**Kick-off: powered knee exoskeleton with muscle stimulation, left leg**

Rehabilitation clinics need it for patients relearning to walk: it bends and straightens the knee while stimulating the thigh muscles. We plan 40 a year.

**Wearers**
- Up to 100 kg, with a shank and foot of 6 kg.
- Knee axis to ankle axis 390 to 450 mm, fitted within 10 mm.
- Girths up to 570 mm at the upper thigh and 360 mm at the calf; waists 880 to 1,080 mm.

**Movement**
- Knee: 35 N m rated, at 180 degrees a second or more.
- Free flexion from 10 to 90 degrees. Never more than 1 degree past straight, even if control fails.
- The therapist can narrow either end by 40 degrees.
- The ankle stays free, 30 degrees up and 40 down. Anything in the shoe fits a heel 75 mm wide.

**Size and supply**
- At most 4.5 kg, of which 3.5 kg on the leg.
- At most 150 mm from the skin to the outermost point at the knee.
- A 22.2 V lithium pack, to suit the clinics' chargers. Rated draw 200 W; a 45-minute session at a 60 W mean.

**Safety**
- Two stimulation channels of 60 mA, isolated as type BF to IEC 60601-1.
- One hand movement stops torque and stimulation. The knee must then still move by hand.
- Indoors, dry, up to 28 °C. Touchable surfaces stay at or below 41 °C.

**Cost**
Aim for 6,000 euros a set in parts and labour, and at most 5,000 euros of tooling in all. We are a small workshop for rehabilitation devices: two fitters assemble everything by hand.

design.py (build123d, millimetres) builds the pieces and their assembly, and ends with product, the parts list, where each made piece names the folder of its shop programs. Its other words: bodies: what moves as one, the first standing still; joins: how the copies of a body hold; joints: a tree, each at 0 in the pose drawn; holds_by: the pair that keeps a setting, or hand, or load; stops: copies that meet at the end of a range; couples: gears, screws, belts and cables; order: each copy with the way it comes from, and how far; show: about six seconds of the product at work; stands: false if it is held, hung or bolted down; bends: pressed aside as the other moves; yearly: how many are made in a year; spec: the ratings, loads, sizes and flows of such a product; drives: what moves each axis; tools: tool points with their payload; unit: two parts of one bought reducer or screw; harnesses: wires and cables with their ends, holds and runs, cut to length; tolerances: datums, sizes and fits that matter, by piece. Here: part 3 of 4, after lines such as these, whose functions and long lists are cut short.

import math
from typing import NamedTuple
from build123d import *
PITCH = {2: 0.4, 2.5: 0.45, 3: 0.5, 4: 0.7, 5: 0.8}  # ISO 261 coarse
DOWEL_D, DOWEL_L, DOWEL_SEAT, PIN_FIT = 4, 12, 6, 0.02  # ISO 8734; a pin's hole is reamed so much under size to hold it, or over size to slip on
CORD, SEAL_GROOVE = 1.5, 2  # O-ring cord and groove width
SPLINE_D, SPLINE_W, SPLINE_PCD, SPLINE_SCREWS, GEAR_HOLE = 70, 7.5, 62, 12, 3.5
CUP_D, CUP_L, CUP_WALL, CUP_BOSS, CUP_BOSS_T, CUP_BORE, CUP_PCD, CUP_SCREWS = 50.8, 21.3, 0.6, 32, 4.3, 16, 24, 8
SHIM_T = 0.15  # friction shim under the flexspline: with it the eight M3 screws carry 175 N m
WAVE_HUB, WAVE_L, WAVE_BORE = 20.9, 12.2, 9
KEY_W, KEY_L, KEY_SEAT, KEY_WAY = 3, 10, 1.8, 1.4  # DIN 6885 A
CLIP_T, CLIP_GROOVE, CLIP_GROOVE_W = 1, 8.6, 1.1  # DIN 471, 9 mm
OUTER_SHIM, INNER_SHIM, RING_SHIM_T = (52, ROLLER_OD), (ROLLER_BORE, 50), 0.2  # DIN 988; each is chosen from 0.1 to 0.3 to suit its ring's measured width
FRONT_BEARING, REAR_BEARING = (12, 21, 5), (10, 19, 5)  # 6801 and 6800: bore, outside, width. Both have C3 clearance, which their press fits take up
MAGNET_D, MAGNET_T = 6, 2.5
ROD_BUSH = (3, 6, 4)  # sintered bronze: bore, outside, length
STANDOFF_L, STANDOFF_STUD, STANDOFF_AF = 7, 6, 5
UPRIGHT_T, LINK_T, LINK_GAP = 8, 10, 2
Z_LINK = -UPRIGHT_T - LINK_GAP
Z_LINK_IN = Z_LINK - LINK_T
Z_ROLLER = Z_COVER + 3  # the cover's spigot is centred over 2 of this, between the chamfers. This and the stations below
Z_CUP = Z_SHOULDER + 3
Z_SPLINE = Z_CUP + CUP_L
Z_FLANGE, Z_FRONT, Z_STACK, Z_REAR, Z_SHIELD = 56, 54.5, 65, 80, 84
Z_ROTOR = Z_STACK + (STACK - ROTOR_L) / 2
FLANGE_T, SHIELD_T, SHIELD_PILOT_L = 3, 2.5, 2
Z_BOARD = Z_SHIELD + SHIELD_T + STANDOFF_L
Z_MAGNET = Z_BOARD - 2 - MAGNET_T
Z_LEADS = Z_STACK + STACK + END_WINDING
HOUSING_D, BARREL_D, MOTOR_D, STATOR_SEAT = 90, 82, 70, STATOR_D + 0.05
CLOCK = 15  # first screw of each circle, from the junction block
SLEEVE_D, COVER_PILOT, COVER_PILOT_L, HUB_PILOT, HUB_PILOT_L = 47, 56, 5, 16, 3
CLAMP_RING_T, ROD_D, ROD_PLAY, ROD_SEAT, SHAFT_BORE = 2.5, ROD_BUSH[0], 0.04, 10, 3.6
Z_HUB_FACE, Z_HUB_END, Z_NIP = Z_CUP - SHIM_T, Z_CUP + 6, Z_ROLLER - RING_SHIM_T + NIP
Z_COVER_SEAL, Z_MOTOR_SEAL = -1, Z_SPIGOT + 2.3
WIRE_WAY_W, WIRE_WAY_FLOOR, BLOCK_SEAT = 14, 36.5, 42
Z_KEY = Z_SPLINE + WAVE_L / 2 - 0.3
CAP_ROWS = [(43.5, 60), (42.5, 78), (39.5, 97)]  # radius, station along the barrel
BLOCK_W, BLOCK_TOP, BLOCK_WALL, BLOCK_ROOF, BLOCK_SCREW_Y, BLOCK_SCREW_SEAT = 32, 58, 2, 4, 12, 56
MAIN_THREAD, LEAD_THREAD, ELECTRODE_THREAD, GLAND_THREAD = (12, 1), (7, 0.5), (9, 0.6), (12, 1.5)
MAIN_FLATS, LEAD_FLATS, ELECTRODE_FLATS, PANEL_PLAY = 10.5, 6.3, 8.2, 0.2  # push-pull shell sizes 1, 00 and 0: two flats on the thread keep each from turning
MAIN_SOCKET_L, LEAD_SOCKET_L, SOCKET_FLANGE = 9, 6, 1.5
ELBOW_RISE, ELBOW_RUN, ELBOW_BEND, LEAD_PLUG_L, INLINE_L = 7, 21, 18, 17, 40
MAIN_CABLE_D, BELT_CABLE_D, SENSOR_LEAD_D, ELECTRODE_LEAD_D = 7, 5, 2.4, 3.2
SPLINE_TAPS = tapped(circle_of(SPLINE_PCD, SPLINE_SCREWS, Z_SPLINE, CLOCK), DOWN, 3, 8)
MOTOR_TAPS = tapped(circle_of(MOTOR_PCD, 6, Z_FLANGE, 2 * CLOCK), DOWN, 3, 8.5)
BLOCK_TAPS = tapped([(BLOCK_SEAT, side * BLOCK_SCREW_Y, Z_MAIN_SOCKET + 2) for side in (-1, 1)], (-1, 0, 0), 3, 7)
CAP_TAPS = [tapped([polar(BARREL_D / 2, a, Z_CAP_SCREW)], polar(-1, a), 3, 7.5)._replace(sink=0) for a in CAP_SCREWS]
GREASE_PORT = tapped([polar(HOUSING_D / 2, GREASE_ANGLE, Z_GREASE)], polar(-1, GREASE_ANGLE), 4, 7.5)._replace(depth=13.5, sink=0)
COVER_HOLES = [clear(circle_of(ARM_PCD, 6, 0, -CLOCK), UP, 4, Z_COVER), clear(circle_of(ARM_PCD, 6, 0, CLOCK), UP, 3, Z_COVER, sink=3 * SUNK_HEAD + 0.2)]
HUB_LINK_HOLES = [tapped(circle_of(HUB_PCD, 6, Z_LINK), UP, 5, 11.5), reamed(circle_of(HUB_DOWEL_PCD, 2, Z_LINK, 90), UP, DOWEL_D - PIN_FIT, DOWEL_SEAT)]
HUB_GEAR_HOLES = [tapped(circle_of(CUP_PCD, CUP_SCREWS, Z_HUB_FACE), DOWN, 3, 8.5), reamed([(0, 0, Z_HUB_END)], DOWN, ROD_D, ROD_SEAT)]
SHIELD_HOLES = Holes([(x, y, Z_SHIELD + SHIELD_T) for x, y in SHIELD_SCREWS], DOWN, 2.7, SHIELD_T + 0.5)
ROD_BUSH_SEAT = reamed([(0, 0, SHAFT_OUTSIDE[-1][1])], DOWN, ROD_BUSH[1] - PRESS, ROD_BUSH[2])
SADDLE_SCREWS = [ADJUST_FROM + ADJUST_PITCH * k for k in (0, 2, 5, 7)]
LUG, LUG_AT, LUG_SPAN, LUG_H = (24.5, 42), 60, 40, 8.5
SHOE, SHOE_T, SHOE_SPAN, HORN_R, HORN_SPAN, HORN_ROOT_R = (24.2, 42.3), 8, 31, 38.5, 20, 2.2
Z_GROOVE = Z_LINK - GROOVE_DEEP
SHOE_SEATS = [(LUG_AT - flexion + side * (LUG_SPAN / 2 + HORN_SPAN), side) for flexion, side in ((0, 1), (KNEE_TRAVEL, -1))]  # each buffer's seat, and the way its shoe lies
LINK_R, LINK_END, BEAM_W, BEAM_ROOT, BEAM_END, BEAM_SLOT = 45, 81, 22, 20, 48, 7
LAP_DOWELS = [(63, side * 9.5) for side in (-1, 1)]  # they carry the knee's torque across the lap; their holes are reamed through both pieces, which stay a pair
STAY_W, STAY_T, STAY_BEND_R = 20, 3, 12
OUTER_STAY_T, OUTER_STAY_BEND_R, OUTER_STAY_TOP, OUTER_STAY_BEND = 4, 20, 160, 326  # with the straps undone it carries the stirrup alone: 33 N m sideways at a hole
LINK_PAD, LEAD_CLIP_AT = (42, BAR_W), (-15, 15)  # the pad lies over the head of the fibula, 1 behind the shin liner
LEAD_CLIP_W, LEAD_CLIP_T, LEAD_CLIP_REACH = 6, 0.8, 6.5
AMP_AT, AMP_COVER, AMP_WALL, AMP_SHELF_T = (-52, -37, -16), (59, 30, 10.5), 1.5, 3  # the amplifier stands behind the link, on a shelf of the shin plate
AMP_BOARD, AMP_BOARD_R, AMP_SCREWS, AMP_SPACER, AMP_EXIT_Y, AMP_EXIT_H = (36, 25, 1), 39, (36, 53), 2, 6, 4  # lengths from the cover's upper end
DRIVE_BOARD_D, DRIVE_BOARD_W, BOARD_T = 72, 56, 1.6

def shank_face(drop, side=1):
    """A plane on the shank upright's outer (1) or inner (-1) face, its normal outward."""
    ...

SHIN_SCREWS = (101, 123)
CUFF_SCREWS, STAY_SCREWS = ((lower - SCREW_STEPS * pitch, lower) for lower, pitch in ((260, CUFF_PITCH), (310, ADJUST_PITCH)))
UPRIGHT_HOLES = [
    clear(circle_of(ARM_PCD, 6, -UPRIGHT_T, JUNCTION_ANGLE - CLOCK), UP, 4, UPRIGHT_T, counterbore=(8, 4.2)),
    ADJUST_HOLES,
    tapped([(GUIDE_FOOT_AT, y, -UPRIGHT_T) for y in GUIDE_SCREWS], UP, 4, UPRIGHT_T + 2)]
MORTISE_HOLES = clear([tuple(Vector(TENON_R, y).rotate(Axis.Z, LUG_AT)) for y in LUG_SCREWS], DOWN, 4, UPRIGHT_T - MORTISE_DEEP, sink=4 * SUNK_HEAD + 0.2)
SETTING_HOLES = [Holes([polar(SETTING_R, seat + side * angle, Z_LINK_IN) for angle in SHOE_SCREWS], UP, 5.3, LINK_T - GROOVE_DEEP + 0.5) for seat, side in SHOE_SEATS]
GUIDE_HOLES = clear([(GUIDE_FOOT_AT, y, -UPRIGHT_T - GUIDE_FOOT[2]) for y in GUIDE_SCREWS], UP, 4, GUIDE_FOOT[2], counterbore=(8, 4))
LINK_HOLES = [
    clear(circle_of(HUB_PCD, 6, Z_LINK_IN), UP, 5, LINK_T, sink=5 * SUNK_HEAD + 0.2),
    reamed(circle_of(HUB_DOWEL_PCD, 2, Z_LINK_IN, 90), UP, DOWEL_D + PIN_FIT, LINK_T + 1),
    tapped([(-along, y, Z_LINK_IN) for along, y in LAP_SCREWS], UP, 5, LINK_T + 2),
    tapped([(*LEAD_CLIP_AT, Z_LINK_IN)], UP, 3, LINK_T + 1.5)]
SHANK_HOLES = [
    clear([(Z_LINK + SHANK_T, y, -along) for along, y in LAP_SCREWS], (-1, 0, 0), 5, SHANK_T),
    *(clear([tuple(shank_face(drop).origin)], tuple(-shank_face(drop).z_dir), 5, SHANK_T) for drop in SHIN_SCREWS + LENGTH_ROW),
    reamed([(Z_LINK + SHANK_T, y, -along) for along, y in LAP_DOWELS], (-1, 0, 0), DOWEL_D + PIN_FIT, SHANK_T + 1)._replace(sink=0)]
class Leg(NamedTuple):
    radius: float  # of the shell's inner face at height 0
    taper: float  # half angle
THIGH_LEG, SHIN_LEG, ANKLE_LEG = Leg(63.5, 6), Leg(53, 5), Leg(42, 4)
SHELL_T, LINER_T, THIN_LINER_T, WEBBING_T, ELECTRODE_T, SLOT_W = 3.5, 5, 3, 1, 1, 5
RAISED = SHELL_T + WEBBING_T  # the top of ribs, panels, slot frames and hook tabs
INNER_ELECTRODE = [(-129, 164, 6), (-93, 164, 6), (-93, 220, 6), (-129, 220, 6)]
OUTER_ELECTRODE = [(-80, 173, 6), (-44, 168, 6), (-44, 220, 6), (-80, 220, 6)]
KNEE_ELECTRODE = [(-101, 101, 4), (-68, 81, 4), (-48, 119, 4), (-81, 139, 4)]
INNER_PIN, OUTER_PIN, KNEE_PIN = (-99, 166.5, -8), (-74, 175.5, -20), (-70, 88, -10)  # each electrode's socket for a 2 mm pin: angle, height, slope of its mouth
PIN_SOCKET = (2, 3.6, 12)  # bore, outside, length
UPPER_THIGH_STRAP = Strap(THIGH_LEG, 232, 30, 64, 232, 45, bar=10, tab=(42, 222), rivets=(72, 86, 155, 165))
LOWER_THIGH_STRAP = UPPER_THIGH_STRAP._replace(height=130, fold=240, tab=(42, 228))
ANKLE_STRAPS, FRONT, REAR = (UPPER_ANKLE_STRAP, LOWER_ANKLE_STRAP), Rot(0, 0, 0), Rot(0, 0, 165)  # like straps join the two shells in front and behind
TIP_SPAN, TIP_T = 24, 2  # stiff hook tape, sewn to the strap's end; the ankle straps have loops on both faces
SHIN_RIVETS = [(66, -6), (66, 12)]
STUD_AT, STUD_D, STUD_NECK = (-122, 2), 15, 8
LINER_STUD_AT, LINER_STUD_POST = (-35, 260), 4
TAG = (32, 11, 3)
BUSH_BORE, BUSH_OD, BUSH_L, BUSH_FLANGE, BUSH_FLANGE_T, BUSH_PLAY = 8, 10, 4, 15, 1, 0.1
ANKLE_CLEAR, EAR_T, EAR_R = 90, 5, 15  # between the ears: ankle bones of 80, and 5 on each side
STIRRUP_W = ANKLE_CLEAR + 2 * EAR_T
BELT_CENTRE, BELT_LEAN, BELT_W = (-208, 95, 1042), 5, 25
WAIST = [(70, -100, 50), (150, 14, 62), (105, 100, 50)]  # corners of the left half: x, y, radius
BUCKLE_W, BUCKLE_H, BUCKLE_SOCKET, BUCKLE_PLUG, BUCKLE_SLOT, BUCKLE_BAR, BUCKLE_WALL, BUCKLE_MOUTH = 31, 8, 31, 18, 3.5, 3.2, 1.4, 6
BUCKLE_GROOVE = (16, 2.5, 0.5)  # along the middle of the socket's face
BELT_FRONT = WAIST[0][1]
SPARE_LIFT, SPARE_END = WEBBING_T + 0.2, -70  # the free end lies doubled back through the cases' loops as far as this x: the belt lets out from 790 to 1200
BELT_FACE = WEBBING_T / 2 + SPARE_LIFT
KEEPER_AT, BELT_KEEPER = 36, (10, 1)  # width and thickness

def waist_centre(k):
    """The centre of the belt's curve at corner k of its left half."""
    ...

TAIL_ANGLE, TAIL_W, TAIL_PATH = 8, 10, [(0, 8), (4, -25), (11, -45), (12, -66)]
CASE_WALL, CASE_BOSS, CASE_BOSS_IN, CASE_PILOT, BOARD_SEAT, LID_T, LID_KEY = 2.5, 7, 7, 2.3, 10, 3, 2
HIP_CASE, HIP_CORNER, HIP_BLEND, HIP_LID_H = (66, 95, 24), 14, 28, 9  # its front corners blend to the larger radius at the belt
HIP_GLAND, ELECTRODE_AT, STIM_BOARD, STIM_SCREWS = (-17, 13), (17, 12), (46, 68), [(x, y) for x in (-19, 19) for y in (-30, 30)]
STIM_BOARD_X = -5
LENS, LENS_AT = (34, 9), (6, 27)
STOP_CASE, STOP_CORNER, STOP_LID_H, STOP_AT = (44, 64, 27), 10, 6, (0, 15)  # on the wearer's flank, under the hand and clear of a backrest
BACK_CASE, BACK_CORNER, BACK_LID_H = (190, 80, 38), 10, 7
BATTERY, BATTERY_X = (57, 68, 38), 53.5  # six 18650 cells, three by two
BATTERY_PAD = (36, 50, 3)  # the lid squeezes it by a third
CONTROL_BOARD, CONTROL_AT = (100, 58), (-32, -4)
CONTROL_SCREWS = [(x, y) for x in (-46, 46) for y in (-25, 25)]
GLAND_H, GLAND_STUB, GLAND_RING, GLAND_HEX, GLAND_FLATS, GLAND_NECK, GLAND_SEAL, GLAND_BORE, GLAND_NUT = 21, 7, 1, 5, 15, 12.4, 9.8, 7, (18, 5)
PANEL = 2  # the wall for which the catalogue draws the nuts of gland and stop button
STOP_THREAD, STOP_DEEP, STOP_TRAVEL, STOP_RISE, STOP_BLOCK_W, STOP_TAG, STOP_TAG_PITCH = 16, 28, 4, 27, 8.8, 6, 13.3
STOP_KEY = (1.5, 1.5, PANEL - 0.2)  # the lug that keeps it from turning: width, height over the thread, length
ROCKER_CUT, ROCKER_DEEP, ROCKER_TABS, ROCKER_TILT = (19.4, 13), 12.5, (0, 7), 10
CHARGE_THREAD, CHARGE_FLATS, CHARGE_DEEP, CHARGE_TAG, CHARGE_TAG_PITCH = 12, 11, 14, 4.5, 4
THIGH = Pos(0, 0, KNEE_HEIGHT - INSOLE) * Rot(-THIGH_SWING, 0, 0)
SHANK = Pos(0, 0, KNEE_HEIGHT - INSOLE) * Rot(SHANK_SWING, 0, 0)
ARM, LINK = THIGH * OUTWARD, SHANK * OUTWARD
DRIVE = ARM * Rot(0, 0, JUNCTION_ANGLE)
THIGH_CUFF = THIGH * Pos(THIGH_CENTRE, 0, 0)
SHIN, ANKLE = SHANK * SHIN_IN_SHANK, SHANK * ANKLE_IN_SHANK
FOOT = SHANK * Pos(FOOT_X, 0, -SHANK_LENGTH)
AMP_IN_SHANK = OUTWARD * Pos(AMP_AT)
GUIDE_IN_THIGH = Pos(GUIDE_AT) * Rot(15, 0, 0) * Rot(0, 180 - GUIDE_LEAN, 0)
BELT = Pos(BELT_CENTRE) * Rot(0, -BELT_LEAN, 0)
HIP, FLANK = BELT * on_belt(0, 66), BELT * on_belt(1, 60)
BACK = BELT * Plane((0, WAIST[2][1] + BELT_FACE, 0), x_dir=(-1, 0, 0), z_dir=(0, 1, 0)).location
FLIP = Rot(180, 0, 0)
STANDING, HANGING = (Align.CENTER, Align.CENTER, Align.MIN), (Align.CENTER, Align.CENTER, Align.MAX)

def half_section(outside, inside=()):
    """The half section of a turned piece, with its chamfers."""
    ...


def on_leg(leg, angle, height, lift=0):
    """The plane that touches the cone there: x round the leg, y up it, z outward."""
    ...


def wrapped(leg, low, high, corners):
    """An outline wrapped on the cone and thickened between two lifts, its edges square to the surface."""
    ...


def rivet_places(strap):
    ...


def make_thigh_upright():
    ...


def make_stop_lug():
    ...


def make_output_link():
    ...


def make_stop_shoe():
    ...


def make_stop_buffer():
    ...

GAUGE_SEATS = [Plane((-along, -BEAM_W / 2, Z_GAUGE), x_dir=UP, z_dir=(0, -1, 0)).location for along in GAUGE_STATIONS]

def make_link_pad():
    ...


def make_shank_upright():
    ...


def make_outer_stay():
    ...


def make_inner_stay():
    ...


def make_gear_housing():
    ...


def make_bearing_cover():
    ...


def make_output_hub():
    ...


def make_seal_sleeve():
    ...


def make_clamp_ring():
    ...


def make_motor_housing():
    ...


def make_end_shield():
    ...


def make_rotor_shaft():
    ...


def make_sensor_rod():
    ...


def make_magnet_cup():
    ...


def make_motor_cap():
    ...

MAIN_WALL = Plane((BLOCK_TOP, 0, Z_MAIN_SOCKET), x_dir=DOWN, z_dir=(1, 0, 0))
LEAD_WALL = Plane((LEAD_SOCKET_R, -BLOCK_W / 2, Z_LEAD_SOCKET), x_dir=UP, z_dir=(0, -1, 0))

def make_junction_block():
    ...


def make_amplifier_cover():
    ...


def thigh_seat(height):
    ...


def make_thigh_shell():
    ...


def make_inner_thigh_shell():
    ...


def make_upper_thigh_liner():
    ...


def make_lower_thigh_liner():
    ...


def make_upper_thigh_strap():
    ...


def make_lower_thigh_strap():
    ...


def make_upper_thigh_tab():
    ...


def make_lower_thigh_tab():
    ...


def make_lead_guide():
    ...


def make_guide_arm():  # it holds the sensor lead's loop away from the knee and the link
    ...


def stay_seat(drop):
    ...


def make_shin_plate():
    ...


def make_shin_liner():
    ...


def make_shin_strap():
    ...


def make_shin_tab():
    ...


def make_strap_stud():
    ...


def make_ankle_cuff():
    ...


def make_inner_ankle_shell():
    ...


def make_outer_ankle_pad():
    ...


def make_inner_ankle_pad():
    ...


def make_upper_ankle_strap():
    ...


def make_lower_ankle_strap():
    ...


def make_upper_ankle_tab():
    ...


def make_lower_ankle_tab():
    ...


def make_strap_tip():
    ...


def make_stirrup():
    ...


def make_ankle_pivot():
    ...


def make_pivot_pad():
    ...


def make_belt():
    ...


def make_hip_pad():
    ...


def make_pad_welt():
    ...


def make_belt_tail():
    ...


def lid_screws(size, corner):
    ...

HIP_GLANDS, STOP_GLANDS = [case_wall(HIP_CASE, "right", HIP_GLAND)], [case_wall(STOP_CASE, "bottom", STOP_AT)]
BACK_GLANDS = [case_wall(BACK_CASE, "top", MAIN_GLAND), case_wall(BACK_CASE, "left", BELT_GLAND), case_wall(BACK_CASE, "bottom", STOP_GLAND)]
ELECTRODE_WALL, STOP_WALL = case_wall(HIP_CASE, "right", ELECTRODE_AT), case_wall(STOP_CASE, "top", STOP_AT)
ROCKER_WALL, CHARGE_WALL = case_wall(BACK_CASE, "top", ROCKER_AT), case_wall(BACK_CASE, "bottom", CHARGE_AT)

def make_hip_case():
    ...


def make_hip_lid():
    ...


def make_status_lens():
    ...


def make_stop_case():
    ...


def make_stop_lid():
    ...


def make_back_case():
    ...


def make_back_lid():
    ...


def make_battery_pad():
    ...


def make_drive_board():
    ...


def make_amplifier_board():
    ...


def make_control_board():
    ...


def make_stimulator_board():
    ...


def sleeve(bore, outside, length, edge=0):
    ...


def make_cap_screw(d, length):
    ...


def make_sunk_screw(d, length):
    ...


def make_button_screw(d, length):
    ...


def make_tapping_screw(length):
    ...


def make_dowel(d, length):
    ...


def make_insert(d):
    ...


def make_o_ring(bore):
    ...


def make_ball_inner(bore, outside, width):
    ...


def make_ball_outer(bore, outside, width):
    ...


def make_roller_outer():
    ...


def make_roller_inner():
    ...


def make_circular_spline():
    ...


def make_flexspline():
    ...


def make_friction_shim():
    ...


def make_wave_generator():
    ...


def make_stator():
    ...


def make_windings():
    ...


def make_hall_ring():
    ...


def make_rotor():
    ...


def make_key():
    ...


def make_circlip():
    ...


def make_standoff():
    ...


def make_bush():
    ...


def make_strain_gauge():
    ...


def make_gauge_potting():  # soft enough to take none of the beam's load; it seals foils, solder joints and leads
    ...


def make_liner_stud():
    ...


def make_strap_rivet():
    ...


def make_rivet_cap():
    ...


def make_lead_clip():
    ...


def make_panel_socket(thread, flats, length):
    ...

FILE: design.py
def make_elbow_plug():
    with BuildPart() as plug:
        Cylinder(7, ELBOW_RISE + 7, align=STANDING)
        fillet(plug.edges().group_by(Axis.Z)[-1], 1.5)
        Cylinder(MAIN_THREAD[0] / 2 - 1.3, MAIN_SOCKET_L - 1.5, align=HANGING)
        with BuildLine(Plane.XY.offset(ELBOW_RISE)) as boot:
            Line((0, 0), (0, ELBOW_RUN))
            JernArc((0, ELBOW_RUN), (0, 1), ELBOW_BEND, -90)
        with BuildSketch(Plane((0, 0, ELBOW_RISE), z_dir=(0, 1, 0))):
            Circle(MAIN_CABLE_D / 2 + 1.5)
        sweep(path=boot.wire())
    return plug.part


def make_lead_plug(thread):
    nose, grip = thread - 2.6, thread + 2
    with BuildPart() as plug:
        revolve(half_section([(nose, 1.5 - LEAD_SOCKET_L, 0.3), (nose, 0, 0), (grip, 0, 0.4), (grip, LEAD_PLUG_L - 7, 0), (grip - 4, LEAD_PLUG_L, 0)]), Axis.Z)
    return plug.part


def make_inline_half(male):
    with BuildPart() as half:
        revolve(half_section([(12, 0, 0.5), (12, 6, 0), (13, 6, 0.3), (13, 16, 0.3), (12, 16, 0), (12, INLINE_L / 2, 1)]), Axis.Z)
        Cylinder(4.5, 10, align=HANGING if male else STANDING, mode=Mode.ADD if male else Mode.SUBTRACT)
    return half.part


def make_inline_boot():
    with BuildPart() as boot:
        with Locations((0, 0, INLINE_L / 2)):
            Cone(5, MAIN_CABLE_D / 2 + 0.5, INLINE_L / 2, align=STANDING)
        Hole(MAIN_CABLE_D / 2)
    return boot.part


def pin_mouth(angle, height, slope):
    """The mouth of an electrode's socket, z out of it."""
    return on_leg(THIGH_LEG, angle, height, PIN_SOCKET[1] / 2 - LINER_T - 0.5).location * Rot(0, 0, slope) * Pos(PIN_SOCKET[2] / 2, 0) * Rot(0, 90, 0)


def make_electrode(outline, pin):
    with BuildPart() as pad:
        add(wrapped(THIGH_LEG, -LINER_T - ELECTRODE_T, -LINER_T, outline))
        add(pin_mouth(*pin) * FLIP * sleeve(*PIN_SOCKET))
    return pad.part


def make_lead_tag():
    with BuildPart() as tag:
        with BuildSketch(Plane.XY.offset(-TAG[1] / 2)):
            Circle(TAG[2] / 2 + 0.5)
            Rectangle(TAG[0], 1, align=(Align.MIN, Align.CENTER))
            Circle(0.7, mode=Mode.SUBTRACT)
        extrude(amount=TAG[1])
    return tag.part


def gland_hexagon(flats, z, height):
    with BuildPart() as hexagon:
        with Locations((0, 0, z)):
            Cylinder(0.578 * flats, height, align=STANDING)
        chamfer(hexagon.faces().sort_by(Axis.Z)[-1].edges(), 0.05 * flats)
        with BuildSketch(Plane.XY.offset(z)):
            RegularPolygon(flats / 2, 6, major_radius=False)
        extrude(amount=height, mode=Mode.INTERSECT)
    return hexagon.part


def make_gland_body():
    d, top, bore = GLAND_THREAD[0], 0.66 * GLAND_H, GLAND_BORE + 0.8
    with BuildPart() as body:
        add(gland_hexagon(GLAND_FLATS, GLAND_RING, GLAND_HEX - GLAND_RING))
        revolve(half_section([(d, -GLAND_STUB, 0.7), (d, GLAND_RING + 0.5, 0), (GLAND_NECK, GLAND_RING + 0.5, 0), (GLAND_NECK, top, 0)]), Axis.Z)
        revolve(half_section([(bore, -GLAND_STUB, 0), (bore, GLAND_HEX, 0), (GLAND_SEAL, GLAND_HEX, 0), (GLAND_SEAL, top, 0)]), Axis.Z, mode=Mode.SUBTRACT)
    return body.part


def make_gland_seal():
    with BuildPart() as seal:
        revolve(half_section([(GLAND_SEAL - 0.1, GLAND_HEX, 0), (GLAND_SEAL - 0.1, 0.7 * GLAND_H, 0), (GLAND_BORE + 1.2, 0.93 * GLAND_H, 0)],
                             [(GLAND_BORE, GLAND_HEX, 0), (GLAND_BORE, 0.93 * GLAND_H, 0)]), Axis.Z)
        add(sleeve(GLAND_THREAD[0] + 0.2, GLAND_FLATS, GLAND_RING))
    return seal.part


def make_gland_dome():
    low, mouth = GLAND_HEX + 1, GLAND_BORE + 1.4
    with BuildPart() as nut:
        add(gland_hexagon(GLAND_FLATS, low, 0.64 * GLAND_H - low))
        with BuildSketch(Plane.XZ):
            with BuildLine():
                shoulder, rim = (0.48 * GLAND_FLATS, 0.7 * GLAND_H), (mouth / 2 + 0.5, GLAND_H)
                Polyline(rim, (0, GLAND_H), (0, low), (shoulder[0], low), shoulder)
                RadiusArc(shoulder, rim, -0.42 * GLAND_FLATS)
            make_face()
        revolve(axis=Axis.Z)
        revolve(half_section([(GLAND_NECK + 0.1, low, 0), (GLAND_NECK + 0.1, 0.67 * GLAND_H, 0), (GLAND_SEAL, 0.7 * GLAND_H + 0.1, 0), (mouth, 0.93 * GLAND_H, 0), (mouth, GLAND_H, 0)]),
                Axis.Z, mode=Mode.SUBTRACT)
    return nut.part


def make_gland_nut():
    with BuildPart() as nut:
        add(FLIP * gland_hexagon(GLAND_NUT[0], PANEL, GLAND_NUT[1]))
        Hole(GLAND_THREAD[0] / 2 + 0.05)
    return nut.part


def make_battery():
    with BuildPart() as pack:
        Box(*BATTERY, align=STANDING)
        fillet(pack.edges().filter_by(Axis.Y), 9)
    return pack.part


def make_stop_body():
    with BuildPart() as body:
        Cylinder(10, 5, align=STANDING)
        fillet(body.edges().group_by(Axis.Z)[-1], 1.2)
        Cylinder(STOP_THREAD / 2, 9.5, align=HANGING)
        Box(STOP_KEY[0], STOP_THREAD / 2 + STOP_KEY[1], STOP_KEY[2], align=(Align.CENTER, Align.MIN, Align.MAX))
        Cylinder(6.7, 10, align=STANDING, mode=Mode.SUBTRACT)
    return body.part


def make_stop_head():
    with BuildPart() as head:
        with Locations((0, 0, STOP_RISE)):
            Cylinder(15, 14, align=HANGING)
        fillet(head.edges().group_by(Axis.Z)[-1], 7)
        fillet(head.edges().group_by(Axis.Z)[0], 1.5)
        with Locations((0, 0, 4.2)):
            Cylinder(6.55, 15, align=STANDING)
    return head.part


def make_ring_nut(thread, outside, height):
    with BuildPart() as nut:
        add(sleeve(thread, outside, height))
        with PolarLocations(outside / 2, 12):
            Hole(outside / 20)
    return nut.part


def make_stop_nut():
    with BuildPart() as nut:
        with Locations((0, 0, -PANEL - 4)):
            add(make_ring_nut(STOP_THREAD, 20, 4))
    return nut.part


def make_stop_contacts():
    with BuildPart() as contacts:
        with BuildSketch(Plane.XY.offset(-9.5)):
            RectangleRounded(20, 20, 2)
        extrude(amount=-6)
        with Locations((0, 0, -STOP_DEEP)):
            with GridLocations(STOP_BLOCK_W, 0, 2, 1):
                Box(STOP_BLOCK_W - 0.3, 17.8, STOP_DEEP - 15.5, align=STANDING)
            with GridLocations(STOP_BLOCK_W, STOP_TAG_PITCH, 2, 2):
                Box(2.8, 0.5, STOP_TAG, align=HANGING)
    return contacts.part


def make_rocker_housing():
    with BuildPart() as housing:
        with BuildSketch():
            RectangleRounded(21, 15, 1)
        extrude(amount=2)
        chamfer(housing.edges().group_by(Axis.Z)[-1], 0.5)
        Box(ROCKER_CUT[0] - 0.4, ROCKER_CUT[1] - 0.3, ROCKER_DEEP, align=HANGING)
        with BuildSketch(Plane.XZ):  # snap wedges
            end = ROCKER_CUT[0] / 2 - 0.25
            Polygon((end, -CASE_WALL + 0.1), (end, -8), (end + 0.75, -CASE_WALL - 0.3), align=None)
            mirror(about=Plane.YZ)
        extrude(amount=2.9, both=True)
        with Locations((0, 0, -4.6)):
            Box(16.9, 11.3, 10, align=STANDING, mode=Mode.SUBTRACT)
        with Locations((0, 0, 1)):
            Cylinder(0.65, 12.2, rotation=(90, 0, 0), mode=Mode.SUBTRACT)
        with Locations(*[(x, 0, -ROCKER_DEEP) for x in ROCKER_TABS]):
            Box(0.8, 4.8, 7.5, align=HANGING)
    return housing.part


def make_rocker():
    with BuildPart() as rocker:
        with BuildSketch(Plane.XZ):
            with Locations(Location((0, 1), ROCKER_TILT)):
                Circle(8.3)
                Polygon((0, 1.3), (-8.3, 2.8), (-8.3, -2), (8.3, -2), (8.3, 2.8), align=None, mode=Mode.INTERSECT)
        extrude(amount=5.5, both=True)
        with Locations((0, 0, 1)):
            Cylinder(0.6, 12.1, rotation=(90, 0, 0))
    return rocker.part


def make_charge_socket():
    with BuildPart() as socket:
        revolve(half_section([(CHARGE_THREAD, -CHARGE_DEEP, 0), (CHARGE_THREAD, 0, 0), (13.8, 0, 0), (13.8, 2, 0.5)]), Axis.Z)
        with GridLocations(0, CHARGE_FLATS + 2, 1, 2):
            Box(CHARGE_THREAD, 2, CHARGE_DEEP, align=HANGING, mode=Mode.SUBTRACT)
        with Locations((0, 0, -8)):
            Cylinder(3.15, 10, align=STANDING, mode=Mode.SUBTRACT)
            Cylinder(1.2, 9, align=STANDING)
        with Locations((0, 0, -CHARGE_DEEP)):
            with GridLocations(CHARGE_TAG_PITCH, 0, 3, 1):  # sleeve, centre pin, break contact
                Box(0.4, 2.2, CHARGE_TAG, align=HANGING)
    return socket.part


def make_lock_nut(thread, flats):
    with BuildPart() as nut:
        with BuildSketch():
            RegularPolygon(flats / 2, 6, major_radius=False)
            Circle(thread / 2, mode=Mode.SUBTRACT)
        extrude(amount=4)
    return nut.part


def make_belt_keeper():
    (width, wall), webbing = BELT_KEEPER, BELT_FACE + WEBBING_T / 2
    with BuildPart() as keeper:
        with BuildSketch(Plane.YZ):
            RectangleRounded(webbing + 2 * wall, BELT_W + 2 * wall, wall)
            Rectangle(webbing, BELT_W, mode=Mode.SUBTRACT)
        extrude(amount=width / 2, both=True)
    return keeper.part


BUCKLE_POCKET = BUCKLE_SOCKET - 1.6 * BUCKLE_BAR - BUCKLE_SLOT


def make_buckle_socket():
    window = BUCKLE_POCKET - BUCKLE_MOUTH
    with BuildPart() as socket:
        with BuildSketch():
            RectangleRounded(BUCKLE_SOCKET, BUCKLE_W, 3, align=(Align.MAX, Align.CENTER))
            with Locations(*[(-BUCKLE_MOUTH - 0.45 * window, side * 0.62 * BUCKLE_W) for side in (-1, 1)]):  # finger bays
                Ellipse(0.42 * window, 0.27 * BUCKLE_W, mode=Mode.SUBTRACT)
        extrude(amount=BUCKLE_H)
        with BuildSketch(Plane.XZ):
            Polygon((0, 0), (0, BUCKLE_H), (-0.7 * BUCKLE_POCKET, BUCKLE_H), (-BUCKLE_SOCKET, 0.72 * BUCKLE_H), (-BUCKLE_SOCKET, 0.28 * BUCKLE_H), (-0.7 * BUCKLE_POCKET, 0), align=None)
        extrude(amount=BUCKLE_W, both=True, mode=Mode.INTERSECT)
        with Locations((-BUCKLE_POCKET / 2, 0, BUCKLE_H / 2)):
            Box(BUCKLE_POCKET, 0.84 * BUCKLE_W, BUCKLE_H - 2 * BUCKLE_WALL, mode=Mode.SUBTRACT)
        with Locations((-BUCKLE_MOUTH - 0.43 * window, 0, BUCKLE_H / 2)):
            Box(0.86 * window, BUCKLE_W + 1, BUCKLE_H - 2 * BUCKLE_WALL, mode=Mode.SUBTRACT)
        with Locations((BUCKLE_BAR + BUCKLE_SLOT / 2 - BUCKLE_SOCKET, 0)):
            Box(BUCKLE_SLOT, BELT_W + 1, 3 * BUCKLE_H, mode=Mode.SUBTRACT)
        with BuildSketch(Plane.XY.offset(BUCKLE_H)):
            with Locations((-BUCKLE_POCKET / 2, 0)):
                SlotOverall(*BUCKLE_GROOVE[:2])
        extrude(amount=-BUCKLE_GROOVE[2], mode=Mode.SUBTRACT)
    return socket.part


def make_buckle_plug():
    tip, arm, thick, catch = BUCKLE_POCKET - 1, 0.42 * BUCKLE_W - 0.2, 0.09 * BUCKLE_W, -BUCKLE_MOUTH - 0.2
    with BuildPart() as plug:
        with BuildSketch(Plane.XY.offset(BUCKLE_WALL + 0.2)):
            with BuildLine():  # a prong
                Polyline((-tip, 0.24 * BUCKLE_W), (-tip, 0.17 * BUCKLE_W), ((catch - tip) / 2, arm - thick), (1, arm - thick), (1, arm), (catch, arm), (catch, BUCKLE_W / 2))
                Spline((catch, BUCKLE_W / 2), ((catch - tip) / 2, 0.47 * BUCKLE_W), (-tip, 0.24 * BUCKLE_W))
            make_face()
            mirror(about=Plane.XZ)
            with Locations((1, 0)):
                Rectangle(0.84 * tip, 0.12 * BUCKLE_W, align=(Align.MAX, Align.CENTER))
        extrude(amount=BUCKLE_H - 2 * BUCKLE_WALL - 0.4)
        with BuildSketch(Plane.XZ):
            Polygon((0.1, 0), (0.2 * BUCKLE_PLUG, 0), (BUCKLE_PLUG, 0.3 * BUCKLE_H), (BUCKLE_PLUG, 0.7 * BUCKLE_H), (0.2 * BUCKLE_PLUG, BUCKLE_H), (0.1, BUCKLE_H), align=None)
        extrude(amount=BUCKLE_W / 2, both=True)
        fillet(plug.edges().group_by(Axis.X)[-1].filter_by(Axis.Z), 3)
        with Locations(*[(BUCKLE_PLUG + BUCKLE_SLOT / 2 - k * (BUCKLE_BAR + BUCKLE_SLOT), 0) for k in (1, 2)]):
            Box(BUCKLE_SLOT, BELT_W + 1, 3 * BUCKLE_H, mode=Mode.SUBTRACT)
    return plug.part


# ---- Assembly
def seated(frame, holes, rise=0):
    """A place at each hole for a fastener that bears so far above the hole's mouth."""
    return [frame * Plane(mouth, z_dir=-Vector(holes.way)).offset(rise).location for mouth in holes.at]


def station(frame, z):
    return frame * Pos(0, 0, z)


MAIN_SOCKET, LEAD_SOCKET = DRIVE * MAIN_WALL.location, DRIVE * LEAD_WALL.location
INLINE = THIGH * Plane((-121, -108, 281), z_dir=(2, -1, 3)).location
AMPLIFIER, LEAD_CLIP = SHANK * AMP_IN_SHANK, LINK * Pos(*LEAD_CLIP_AT, Z_LINK_IN) * FLIP
BRIDGES = [LINK * seat for seat in GAUGE_SEATS]
SHOES = [station(LINK, Z_GROOVE + SHOE_T / 2) * Rot(0, 0, seat) * Rot(90 - 90 * side, 0, 0) for seat, side in SHOE_SEATS]
RIVETS = [*(THIGH_CUFF * on_leg(THIGH_LEG, *place).location for strap in (UPPER_THIGH_STRAP, LOWER_THIGH_STRAP) for place in rivet_places(strap)),
          *(SHIN * on_leg(SHIN_LEG, *place).location for place in SHIN_RIVETS),
          *(ANKLE * side * on_leg(ANKLE_LEG, *place).location for side in (FRONT, REAR) for strap in ANKLE_STRAPS for place in rivet_places(strap))]
TIP_SEATS = [on_leg(ANKLE_LEG, strap.spare + TIP_SPAN / 2, strap.height).location for strap in ANKLE_STRAPS]
GUIDE = THIGH * GUIDE_IN_THIGH
TAG_PLACE = THIGH * Plane((-69, -72, 88), x_dir=(1, 0, -2), z_dir=(2, -1, 1)).location
STUD = SHIN * on_leg(SHIN_LEG, *STUD_AT).location
EARS = [FOOT * Rot(0, side * 90, 0) * Pos(0, 0, STIRRUP_W / 2) for side in (1, -1)]
BUCKLE = BELT * Pos(0, BELT_FRONT, 0) * Rot(90, 0, 0)
RIGHT_HIP = BELT * Pos(-waist_centre(1).X, waist_centre(1).Y, -6)
TAIL = BELT * Pos(waist_centre(0)) * on_leg(Leg(WAIST[0][2], 0), TAIL_ANGLE - 90, 0, -1.5 * WEBBING_T).location
STOP_BUTTON, ELECTRODE_SOCKET = FLANK * STOP_WALL.location, HIP * ELECTRODE_WALL.location
ROCKER, CHARGE = (BACK * wall.location for wall in (ROCKER_WALL, CHARGE_WALL))
GLANDS = [case * wall.location for case, walls in ((BACK, BACK_GLANDS), (HIP, HIP_GLANDS), (FLANK, STOP_GLANDS)) for wall in walls]
CONTROL, STIMULATOR = BACK * Pos(*CONTROL_AT, BOARD_SEAT), HIP * Pos(STIM_BOARD_X, 0, BOARD_SEAT)

if __name__ == "__main__":
    board_screw, gear_screw, spline_screw, motor_screw = make_cap_screw(2.5, 6), make_cap_screw(3, 12), make_cap_screw(3, 14), make_cap_screw(3, 10)
    arm_screw, cover_screw, link_screw, amplifier_screw = make_cap_screw(4, 14), make_sunk_screw(3, 10), make_sunk_screw(5, 20), make_sunk_screw(3, 16)

    long_bar_screw, cuff_screw, stay_screw = make_button_screw(5, 14), make_button_screw(5, 12), make_button_screw(4, 8)
    cap_screw, block_screw, guide_screw = make_button_screw(3, 8), make_button_screw(3, 20), make_cap_screw(4, 10)
    lid_screw, post_screw = make_tapping_screw(13), make_tapping_screw(9.5)
    dowel, spacer, large_insert, small_insert = make_dowel(DOWEL_D, DOWEL_L), sleeve(3.2, 6, AMP_SPACER), make_insert(5), make_insert(4)
    standoff, bush, pivot, boot = make_standoff(), make_bush(), make_ankle_pivot(), make_inline_boot()
    gland_body, gland_seal, gland_dome, gland_nut = make_gland_body(), make_gland_seal(), make_gland_dome(), make_gland_nut()
    buffer, rivet, rivet_cap, pivot_pad, amplifier_insert = make_stop_buffer(), make_strap_rivet(), make_rivet_cap(), make_pivot_pad(), make_insert(3)
    upper_strap, lower_strap, upper_tab, lower_tab = make_upper_ankle_strap(), make_lower_ankle_strap(), make_upper_ankle_tab(), make_lower_ankle_tab()
    shoe, shoe_screw, lug_screw, length_screw = make_stop_shoe(), make_button_screw(5, 10), make_sunk_screw(4, 12), make_button_screw(5, 16)
    gauge, strap_tip = make_strain_gauge(), make_strap_tip()
    assembly = Compound(children=[
        ARM * make_thigh_upright(),  # Thigh upright-1
        DRIVE * make_gear_housing(),  # Gear housing-1
        DRIVE * make_bearing_cover(),  # Bearing cover-1
        station(DRIVE, Z_COVER_SEAL) * make_o_ring(SLEEVE_D),  # Output O-ring-1
        station(DRIVE, Z_ROLLER) * make_roller_outer(),  # Output bearing outer ring-1
        station(LINK, Z_ROLLER) * make_roller_inner(),  # Output bearing inner ring-1
        station(DRIVE, Z_ROLLER - RING_SHIM_T) * sleeve(*OUTER_SHIM, RING_SHIM_T),  # Outer ring shim-1
        station(LINK, Z_ROLLER - RING_SHIM_T) * sleeve(*INNER_SHIM, RING_SHIM_T),  # Inner ring shim-1
        LINK * make_output_hub(),  # Output hub-1
        LINK * make_seal_sleeve(),  # Seal sleeve-1
        station(DRIVE, Z_SPLINE) * Rot(0, 0, CLOCK) * make_circular_spline(),  # Circular spline-1
        station(LINK, Z_HUB_FACE) * make_friction_shim(),  # Friction shim-1
        station(LINK, Z_SPLINE) * make_flexspline(),  # Flexspline-1
        station(DRIVE, Z_SPLINE) * make_wave_generator(),  # Wave generator-1
        station(LINK, Z_CUP + CUP_BOSS_T) * make_clamp_ring(),  # Clamp ring-1
        DRIVE * make_motor_housing(),  # Motor housing-1
        station(DRIVE, Z_MOTOR_SEAL) * make_o_ring(SPLINE_D - 2 * CORD),  # Motor O-ring-1
        station(DRIVE, Z_STACK) * make_stator(),  # Motor stator-1
        station(DRIVE, Z_STACK) * make_windings(),  # Motor windings-1
        station(DRIVE, Z_LEADS) * make_hall_ring(),  # Motor Hall ring-1
        station(DRIVE, Z_ROTOR) * make_rotor(),  # Motor rotor-1
        DRIVE * make_rotor_shaft(),  # Rotor shaft-1
        station(DRIVE, Z_FRONT) * make_ball_outer(*FRONT_BEARING),  # Front bearing outer ring-1
        station(DRIVE, Z_FRONT) * make_ball_inner(*FRONT_BEARING),  # Front bearing inner ring-1
        station(DRIVE, Z_REAR) * make_ball_outer(*REAR_BEARING),  # Rear bearing outer ring-1
        station(DRIVE, Z_REAR) * make_ball_inner(*REAR_BEARING),  # Rear bearing inner ring-1
        DRIVE * Pos(WAVE_BORE / 2 - KEY_SEAT, 0, Z_KEY) * Rot(0, 90, 0) * make_key(),  # Shaft key-1
        station(DRIVE, Z_SPLINE - CLIP_T) * make_circlip(),  # Circlip-1
        seated(DRIVE, ROD_BUSH_SEAT, -ROD_BUSH[2])[0] * sleeve(*ROD_BUSH, 0.2),  # Rod bush-1
        DRIVE * make_end_shield(),  # End shield-1
        LINK * make_sensor_rod(),  # Sensor rod-1
        LINK * make_magnet_cup(),  # Magnet cup-1
        station(LINK, Z_MAGNET) * sleeve(0, MAGNET_D, MAGNET_T, 0.2),  # Encoder magnet-1
        *[p * standoff for p in seated(DRIVE, SHIELD_HOLES)],  # Standoff
        station(DRIVE, Z_BOARD) * make_drive_board(),  # Drive board-1
        DRIVE * make_motor_cap(),  # Motor cap-1
        DRIVE * make_junction_block(),  # Junction block-1
        MAIN_SOCKET * make_panel_socket(MAIN_THREAD[0], MAIN_FLATS, MAIN_SOCKET_L),  # Main socket-1
        station(MAIN_SOCKET, -BLOCK_ROOF) * FLIP * make_ring_nut(MAIN_THREAD[0], 15, 2.5),  # Main socket nut-1
        station(MAIN_SOCKET, SOCKET_FLANGE) * make_elbow_plug(),  # Elbow plug-1
        LEAD_SOCKET * make_panel_socket(LEAD_THREAD[0], LEAD_FLATS, LEAD_SOCKET_L),  # Sensor socket-1
        station(LEAD_SOCKET, -BLOCK_ROOF) * FLIP * make_ring_nut(LEAD_THREAD[0], 9, 2),  # Sensor socket nut-1
        station(LEAD_SOCKET, SOCKET_FLANGE) * make_lead_plug(LEAD_THREAD[0]),  # Sensor plug-1
        INLINE * FLIP * make_inline_half(True),  # In-line plug-1
        INLINE * make_inline_half(False),  # In-line socket-1
        *[p * boot for p in (INLINE * FLIP, INLINE)],  # Bend relief
        station(ARM, -UPRIGHT_T) * Rot(0, 0, LUG_AT) * make_stop_lug(),  # Stop lug-1
        *[p * lug_screw for p in seated(ARM, MORTISE_HOLES, -0.1)],  # Lug screw
        *[p * cover_screw for p in seated(DRIVE, COVER_HOLES[1], -0.1)],  # Cover screw
        *[p * arm_screw for p in seated(ARM, UPRIGHT_HOLES[0], -UPRIGHT_HOLES[0].counterbore[1])],  # Arm screw
        *[p * gear_screw for p in seated(LINK, HUB_GEAR_HOLES[0], SHIM_T + CUP_BOSS_T + CLAMP_RING_T)],  # Flexspline screw
        *[p * spline_screw for p in seated(DRIVE, SPLINE_TAPS, SPLINE_W)],  # Spline screw
        *[p * motor_screw for p in seated(DRIVE, MOTOR_TAPS, FLANGE_T)],  # Motor screw
        *[p * board_screw for p in seated(DRIVE, SHIELD_HOLES, STANDOFF_L + BOARD_T)],  # Drive board screw
        *[p * block_screw for p in seated(DRIVE, BLOCK_TAPS, BLOCK_SCREW_SEAT - BLOCK_SEAT)],  # Block screw
        *[seated(DRIVE, taps, CAP_ROWS[0][0] - 0.4 - BARREL_D / 2)[0] * cap_screw for taps in CAP_TAPS],  # Cap screw
        seated(DRIVE, GREASE_PORT)[0] * make_button_screw(4, 6),  # Grease screw-1
        *[p * dowel for p in seated(LINK, HUB_LINK_HOLES[1], -DOWEL_SEAT)],  # Hub dowel

        LINK * make_output_link(),  # Output link-1
        *[p * link_screw for p in seated(LINK, LINK_HOLES[0], -0.1)],  # Link screw
        *[p * shoe for p in SHOES],  # Stop shoe
        *[p * buffer for p in SHOES],  # Stop buffer
        *[p * shoe_screw for row in SETTING_HOLES for p in seated(LINK, row)[-2:]],  # Shoe screw
        LINK * Pos(LINK_PAD[0] / 2 - LINK_END, 0, Z_LINK_IN) * FLIP * make_link_pad(),  # Link pad-1
        LEAD_CLIP * make_lead_clip(),  # Lead clip-1
        station(LEAD_CLIP, 2 * LEAD_CLIP_T) * cap_screw,  # Clip screw-1
        *[p * gauge for p in BRIDGES],  # Strain gauge
        LINK * make_gauge_potting(),  # Gauge potting-1
        *[AMPLIFIER * Pos(-along, 0, 0) * amplifier_insert for along in AMP_SCREWS],  # Amplifier insert
        *[AMPLIFIER * Pos(-along, 0, 0) * spacer for along in AMP_SCREWS],  # Spacer
        AMPLIFIER * Pos(-AMP_BOARD_R, 0, AMP_SPACER) * make_amplifier_board(),  # Amplifier board-1
        AMPLIFIER * make_amplifier_cover(),  # Amplifier cover-1
        *[AMPLIFIER * Pos(-along, 0, AMP_COVER[2] - 0.1) * amplifier_screw for along in AMP_SCREWS],  # Amplifier screw
        *[LINK * Pos(-along, y, Z_LINK - DOWEL_SEAT) * dowel for along, y in LAP_DOWELS],  # Lap dowel
        SHANK * make_shank_upright(),  # Shank upright-1
        *[p * long_bar_screw for p in seated(SHANK, SHANK_HOLES[0])],  # Lap screw

        THIGH_CUFF * make_thigh_shell(),  # Thigh shell-1
        *[THIGH_CUFF * thigh_seat(h).location * large_insert for h in SADDLE_SCREWS],  # Thigh insert
        *[THIGH_CUFF * thigh_seat(h).offset(UPRIGHT_T).location * long_bar_screw for h in SADDLE_SCREWS],  # Thigh screw
        THIGH_CUFF * make_inner_thigh_shell(),  # Inner thigh shell-1
        THIGH_CUFF * make_upper_thigh_liner(),  # Upper thigh liner-1
        THIGH_CUFF * make_lower_thigh_liner(),  # Lower thigh liner-1
        THIGH_CUFF * on_leg(THIGH_LEG, *LINER_STUD_AT).location * make_liner_stud(),  # Liner stud-1
        THIGH_CUFF * make_upper_thigh_strap(),  # Upper thigh strap-1
        THIGH_CUFF * make_lower_thigh_strap(),  # Lower thigh strap-1
        THIGH_CUFF * make_upper_thigh_tab(),  # Upper thigh tab-1
        THIGH_CUFF * make_lower_thigh_tab(),  # Lower thigh tab-1
        *[p * rivet for p in RIVETS],  # Strap rivet
        *[p * rivet_cap for p in RIVETS],  # Rivet cap
        THIGH_CUFF * make_electrode(INNER_ELECTRODE, INNER_PIN),  # Inner electrode-1
        THIGH_CUFF * make_electrode(OUTER_ELECTRODE, OUTER_PIN),  # Outer electrode-1
        THIGH_CUFF * make_electrode(KNEE_ELECTRODE, KNEE_PIN),  # Knee electrode-1
        ARM * make_guide_arm(),  # Guide arm-1
        *[p * guide_screw for p in seated(ARM, GUIDE_HOLES, -GUIDE_HOLES.counterbore[1])],  # Guide screw
        GUIDE * make_lead_guide(),  # Lead guide-1
        TAG_PLACE * make_lead_tag(),  # Lead tag-1

        SHIN * make_shin_plate(),  # Shin plate-1
        SHIN * make_shin_liner(),  # Shin liner-1
        SHIN * make_shin_strap(),  # Shin strap-1
        SHIN * make_shin_tab(),  # Shin tab-1
        station(STUD, RAISED) * make_strap_stud(),  # Strap stud-1
        STUD * FLIP * make_sunk_screw(4, 8),  # Stud screw-1
        ANKLE * make_ankle_cuff(),  # Ankle cuff-1
        ANKLE * make_inner_ankle_shell(),  # Inner ankle shell-1
        ANKLE * make_outer_ankle_pad(),  # Outer ankle pad-1
        ANKLE * make_inner_ankle_pad(),  # Inner ankle pad-1
        *[ANKLE * side * upper_strap for side in (FRONT, REAR)],  # Upper ankle strap
        *[ANKLE * side * lower_strap for side in (FRONT, REAR)],  # Lower ankle strap
        *[ANKLE * side * upper_tab for side in (FRONT, REAR)],  # Upper ankle tab
        *[ANKLE * side * lower_tab for side in (FRONT, REAR)],  # Lower ankle tab
        *[ANKLE * side * seat * TIP_SEATS[0].inverse() * strap_tip for seat in TIP_SEATS for side in (FRONT, REAR)],  # Strap tip
        *[SHANK * shank_face(drop, -1).location * large_insert for drop in SHIN_SCREWS + CUFF_SCREWS],  # Cuff insert
        *[SHANK * shank_face(drop).location * cuff_screw for drop in SHIN_SCREWS],  # Cuff screw
        SHANK * make_outer_stay(),  # Outer stay-1
        *[SHANK * shank_face(drop).offset(OUTER_STAY_T).location * length_screw for drop in CUFF_SCREWS],  # Length screw
        SHANK * make_inner_stay(),  # Inner stay-1
        *[ANKLE * stay_seat(drop).location * small_insert for drop in STAY_SCREWS],  # Stay insert
        *[ANKLE * stay_seat(drop).offset(STAY_T).location * stay_screw for drop in STAY_SCREWS],  # Stay screw
        *[station(ear, BUSH_FLANGE_T + BUSH_PLAY + stay) * stay_screw for ear, stay in zip(EARS, (OUTER_STAY_T, STAY_T))],  # Ankle screw
        FOOT * make_stirrup(),  # Stirrup-1
        *[ear * bush for ear in EARS],  # Ankle bush
        *[station(ear, BUSH_FLANGE_T + BUSH_PLAY) * FLIP * pivot for ear in EARS],  # Ankle pivot
        *[station(ear, -EAR_T) * FLIP * pivot_pad for ear in EARS],  # Pivot pad

        BELT * make_belt(),  # Belt-1
        BUCKLE * make_buckle_socket(),  # Buckle socket-1
        BUCKLE * make_buckle_plug(),  # Buckle plug-1
        BELT * Pos(KEEPER_AT, BELT_FRONT - SPARE_LIFT / 2) * make_belt_keeper(),  # Belt keeper-1
        RIGHT_HIP * make_hip_pad(),  # Hip pad-1
        RIGHT_HIP * make_pad_welt(),  # Pad welt-1
        TAIL * make_belt_tail(),  # Belt tail-1
        HIP * make_hip_case(),  # Hip case-1
        station(HIP, HIP_CASE[2]) * make_hip_lid(),  # Hip lid-1
        HIP * Pos(*LENS_AT, HIP_CASE[2] + HIP_LID_H) * make_status_lens(),  # Status lens-1
        STIMULATOR * make_stimulator_board(),  # Stimulator board-1
        ELECTRODE_SOCKET * make_panel_socket(ELECTRODE_THREAD[0], ELECTRODE_FLATS, LEAD_SOCKET_L),  # Electrode socket-1
        station(ELECTRODE_SOCKET, -CASE_WALL) * FLIP * make_ring_nut(ELECTRODE_THREAD[0], 12, 2.5),  # Electrode socket nut-1
        station(ELECTRODE_SOCKET, SOCKET_FLANGE) * make_lead_plug(ELECTRODE_THREAD[0]),  # Electrode plug-1
        FLANK * make_stop_case(),  # Stop case-1
        station(FLANK, STOP_CASE[2]) * make_stop_lid(),  # Stop lid-1
        BACK * make_back_case(),  # Back case-1
        station(BACK, BACK_CASE[2]) * make_back_lid(),  # Back lid-1
        BACK * Pos(BATTERY_X, 0, CASE_WALL) * make_battery(),  # Battery-1
        BACK * Pos(BATTERY_X, 0, BACK_CASE[2] + BACK_LID_H - CASE_WALL - BATTERY_PAD[2]) * make_battery_pad(),  # Battery pad-1
        CONTROL * make_control_board(),  # Control board-1
        STOP_BUTTON * make_stop_body(),  # Stop button body-1
        STOP_BUTTON * make_stop_head(),  # Stop button head-1
        station(STOP_BUTTON, PANEL - CASE_WALL) * make_stop_nut(),  # Stop button nut-1
        STOP_BUTTON * make_stop_contacts(),  # Stop button contacts-1
        ROCKER * make_rocker_housing(),  # Main switch housing-1
        ROCKER * make_rocker(),  # Main switch rocker-1
        CHARGE * make_charge_socket(),  # Charging socket-1
        station(CHARGE, -CASE_WALL) * FLIP * make_lock_nut(CHARGE_THREAD, 14),  # Charging socket nut-1
        *[p * gland_body for p in GLANDS],  # Gland body
        *[p * gland_seal for p in GLANDS],  # Gland seal
        *[p * gland_dome for p in GLANDS],  # Gland dome
        *[station(p, PANEL - CASE_WALL) * gland_nut for p in GLANDS],  # Gland nut
        *[STIMULATOR * Pos(x, y, BOARD_T) * post_screw for x, y in STIM_SCREWS],  # Stimulator screw
        *[CONTROL * Pos(x, y, BOARD_T) * post_screw for x, y in CONTROL_SCREWS],  # Control board screw
        *[HIP * Pos(x, y, HIP_CASE[2] + LID_T) * lid_screw for x, y in lid_screws(HIP_CASE, HIP_CORNER)],  # Hip lid screw
        *[BACK * Pos(x, y, BACK_CASE[2] + LID_T) * lid_screw for x, y in lid_screws(BACK_CASE, BACK_CORNER)],  # Back lid screw
        *[FLANK * Pos(x, y, STOP_CASE[2] + LID_T) * lid_screw for x, y in lid_screws(STOP_CASE, STOP_CORNER)],  # Stop lid screw
    ])


# ---- Product
def at(frame, x=0, y=0, z=0):
    return [round(v, 3) for v in (frame * Pos(x, y, z)).position]


def way(frame, x=0, y=0, z=0):
    return [round(v, 6) for v in ((frame * Pos(x, y, z)).position - frame.position).normalized()]


def copies(name, last, first=1):
    return [f"{name}-{k}" for k in range(first, last + 1)]


def made(name, material, finish, **more):
    return {name: {"folder": name.lower().replace(" ", "_"), "material": material, "finish": finish, **more}}


def bought(what, material, finish, grams, *threads):
    return {"bought": what, "material": material, "finish": finish, "grams": grams, **({"threads": list(threads)} if threads else {})}


def thread(male, size, start, end):
    return {"male": male, "d": size[0], "pitch": size[1], "from": [0, 0, start], "to": [0, 0, end]}


def put(names, side=None, travel=40):
    return {"put": [names] if isinstance(names, str) else names, **({"from": side, "travel": travel} if side else {})}


def laced(name):
    return {"put": [name], "in_place": "threaded"}


def group(name, side, travel, *steps):
    return [{"group": name, "steps": list(steps)}, put("@" + name, side, travel)]


def riveted(last, first):
    return [put(f"{piece}-{k}", way(RIVETS[k - 1], z=side), 10) for k in range(first, last + 1) for piece, side in (("Strap rivet", -1), ("Rivet cap", 1))]


def gland(k):
    return [put([f"Gland {piece}-{k}" for piece in ("body", "seal", "dome")], way(GLANDS[k - 1], z=1)), put(f"Gland nut-{k}", way(GLANDS[k - 1], z=-1), 12)]


OUT, IN = [1, 0, 0], [-1, 0, 0]
SHIN_SEAT, CUFF_SEAT = (SHANK * shank_face(screws[0]).location for screws in (SHIN_SCREWS, CUFF_SCREWS))
GEAR = "strain wave reducer, cup component set 20, 100 to 1, 40 N m"
MOTOR = "frameless torque motor 60 x 10, bore 33, wound for 21 V 190 W, 0.5 N m, Hall sensors and thermistor"
ROLLERS = "crossed roller bearing 40 x 65 x 10, split outer ring, 10.6 kN"
FRONT_BALLS = "deep groove ball bearing 6801-2RS C3, 12 x 21 x 5"
REAR_BALLS = "deep groove ball bearing 6800-2RS C3, 10 x 19 x 5"
STOP_UNIT = "emergency stop button 16 mm, 30 mm head, twist release, 2 NC"
GLAND_UNIT = "cable gland M12 x 1.5, cable 3.5 to 7 mm, nylon, IP68"
SWITCH_UNIT = "rectangular rocker switch 21 x 15, cut-out 19.2 x 13, 1-pole, 10 A"
CHARGE_UNIT = "DC barrel socket, panel 5.5 x 2.5, M12, 30 V 5 A, with break contact"
BUCKLE_UNIT = "side-release buckle 25 mm, acetal, black"
MAIN_UNIT = "push-pull panel socket M12 x 1, 2 contacts 15 A and 2 signal, with slotted nut"
LEAD_UNIT = "push-pull panel socket M7 x 0.5, 5 pins, with slotted nut"
ELECTRODE_UNIT = "touch-proof push-pull panel socket M9 x 0.6, 3 pins, with slotted nut"
INLINE_UNIT = "push-pull in-line connector pair, 2 contacts 15 A and 2 signal, with bend reliefs"
BLACK_METAL, PALE_METAL, BLACK, GREY = "#1c1c1e anodised aluminium", "#d9d6cc anodised aluminium", "#18181a plastic", "#3c3c3e plastic"
FOAM, WEBBING, BLUE = "#0e0e10 foam", "#1b1b1d fabric", "#2a5fd0 fabric"

PIECES = {
    **made("Thigh upright", "aluminium 7075-T6", BLACK_METAL),
    **made("Output link", "aluminium 7075-T6", BLACK_METAL),
    **made("Shank upright", "aluminium 6061-T6", BLACK_METAL),
    **made("Inner stay", "aluminium 6061-T6", BLACK_METAL),
    **made("Outer stay", "aluminium 7075-T6", BLACK_METAL),
    **made("Stop buffer", "TPU", BLACK),  # 72 Shore D
    **made("Guide arm", "PA12", BLACK),
    **made("Gear housing", "aluminium 6061-T6", PALE_METAL),
    **made("Bearing cover", "aluminium 6061-T6", PALE_METAL),
    **made("Output hub", "aluminium 7075-T6", "aluminium"),
    **made("Seal sleeve", "aluminium 7075-T6", BLACK_METAL),
    **made("Clamp ring", "stainless steel 303", "stainless steel"),
    **made("Motor housing", "aluminium 6061-T6", "aluminium"),
    **made("End shield", "aluminium 6061-T6", "aluminium"),
    **made("Rotor shaft", "stainless steel 303", "stainless steel"),
    **made("Sensor rod", "stainless steel 304", "stainless steel"),
    **made("Magnet cup", "brass C360", "brass"),
    **made("Strap stud", "aluminium 6061-T6", "#d5e2f2 anodised aluminium"),
    **made("Ankle pivot", "stainless steel 303", "stainless steel"),
    **made("Motor cap", "PA12", "#242427 paint"),
    **made("Junction block", "PA12", "#e6e4dc plastic"),
    **made("Amplifier cover", "PA12", BLACK),
    **made("Thigh shell", "PA12", GREY),
    **made("Inner thigh shell", "PA12", BLACK),
    **made("Lead guide", "PA12", "#e6d45a plastic"),
    **made("Shin plate", "PA12", BLACK),
    **made("Ankle cuff", "PA12", BLACK),
    **made("Inner ankle shell", "PA12", BLACK),
    **made("Stirrup", "PA12", BLACK),
    **made("Hip case", "PA12", BLACK),
    **made("Hip lid", "PA12", BLACK),
    **made("Status lens", "resin", "#a6d84a plastic"),
    **made("Back case", "PA12", BLACK),
    **made("Back lid", "PA12", BLACK),
    **made("Stop case", "PA12", BLACK),
    **made("Stop lid", "PA12", BLACK),
    **made("Upper thigh liner", "foam", FOAM),
    **made("Lower thigh liner", "foam", FOAM),
    **made("Shin liner", "foam", FOAM),
    **made("Outer ankle pad", "foam", FOAM),
    **made("Inner ankle pad", "foam", FOAM),
    **made("Hip pad", "foam", FOAM),
    **made("Link pad", "foam", FOAM),
    **made("Pivot pad", "foam", FOAM),

    **made("Upper thigh strap", "fabric", WEBBING),
    **made("Lower thigh strap", "fabric", WEBBING),
    **made("Shin strap", "fabric", WEBBING),
    **made("Upper ankle strap", "fabric", WEBBING),
    **made("Lower ankle strap", "fabric", WEBBING),
    **made("Upper thigh tab", "fabric", WEBBING),
    **made("Lower thigh tab", "fabric", WEBBING),
    **made("Shin tab", "fabric", WEBBING),
    **made("Upper ankle tab", "fabric", WEBBING),
    **made("Lower ankle tab", "fabric", WEBBING),
    **made("Belt", "fabric", WEBBING),
    **made("Belt tail", "fabric", WEBBING),
    **made("Drive board", "FR4", "green"),
    **made("Amplifier board", "FR4", "green"),
    **made("Control board", "FR4", "green"),
    **made("Stimulator board", "FR4", "green"),
    **made("Battery pad", "foam", FOAM, flexible=True),
    **made("Strap tip", "fabric", WEBBING),
    **made("Pad welt", "fabric", WEBBING),
    **made("Stop lug", "aluminium 7075-T6", BLACK_METAL),
    **made("Stop shoe", "aluminium 7075-T6", BLACK_METAL),
    "Circular spline": bought(GEAR, "cast iron", "grey steel", 130),
    "Flexspline": bought(GEAR, "alloy steel", "bright steel", 56),
    "Wave generator": bought(GEAR, "bearing steel", "bright steel", 84),
    "Friction shim": bought("diamond-coated friction shim for a size 20 flexspline, 0.15 thick", "steel, nickel and diamond coated", "grey steel", 0.6),
    "Motor stator": bought(MOTOR, "laminated silicon steel", "steel", 67.9),
    "Motor windings": bought(MOTOR, "copper, potted", "copper", 70),
    "Motor Hall ring": bought(MOTOR, "glass-epoxy board", "green", 2.4),
    "Motor rotor": bought(MOTOR, "steel ring with neodymium magnets", "nickel", 53.6),
    "Output bearing outer ring": bought(ROLLERS, "bearing steel", "ground steel", 92.7),
    "Output bearing inner ring": bought(ROLLERS, "bearing steel", "ground steel", 67.3),
    "Outer ring shim": bought("shim ring 52 x 65 x 0.2, steel, DIN 988", "steel", "bright steel", 1.9),
    "Inner ring shim": bought("shim ring 40 x 50 x 0.2, steel, DIN 988", "steel", "bright steel", 1.1),
    "Front bearing outer ring": bought(FRONT_BALLS, "bearing steel", "ground steel", 4.4),
    "Front bearing inner ring": bought(FRONT_BALLS, "bearing steel", "ground steel", 1.9),
    "Rear bearing outer ring": bought(REAR_BALLS, "bearing steel", "ground steel", 3.9),
    "Rear bearing inner ring": bought(REAR_BALLS, "bearing steel", "ground steel", 1.6),
    "Output O-ring": {"bought": "ORING 47x1.5", "material": "rubber NBR"},
    "Motor O-ring": {"bought": "ORING 67x1.5", "material": "rubber NBR"},
    "Shaft key": bought("parallel key DIN6885 A 3 x 3 x 10, steel C45", "steel C45", "bright steel", 0.66),
    "Circlip": {**bought("shaft circlip DIN 471 9 x 1, groove 8.6 x 1.1", "spring steel", "blackened steel", 0.3), "flexible": True},
    "Encoder magnet": {"bought": "MAGNET 6x2.5"},  # magnetised across its diameter
    "Strain gauge": bought("strain gauge full bridge 1000 ohm, foil 7 x 7", "polyimide", "#c98a2a plastic", 0.03),
    "Gauge potting": bought("potting compound for strain gauges, soft polyurethane, 40 Shore A", "polyurethane rubber", "black rubber", 2),
    "Standoff": bought("male-female hexagon standoff M2.5 x 7 + 6, 5 across flats, brass", "brass", "brass", 1.3,
                       thread(True, (2.5, PITCH[2.5]), 0, -STANDOFF_STUD), thread(False, (2.5, PITCH[2.5]), STANDOFF_L, STANDOFF_L - STANDOFF_STUD)),
    "Spacer": bought("round spacer M3 x 2, bore 3.2, outside 6, nylon", "pa6", "white plastic", 0.05),
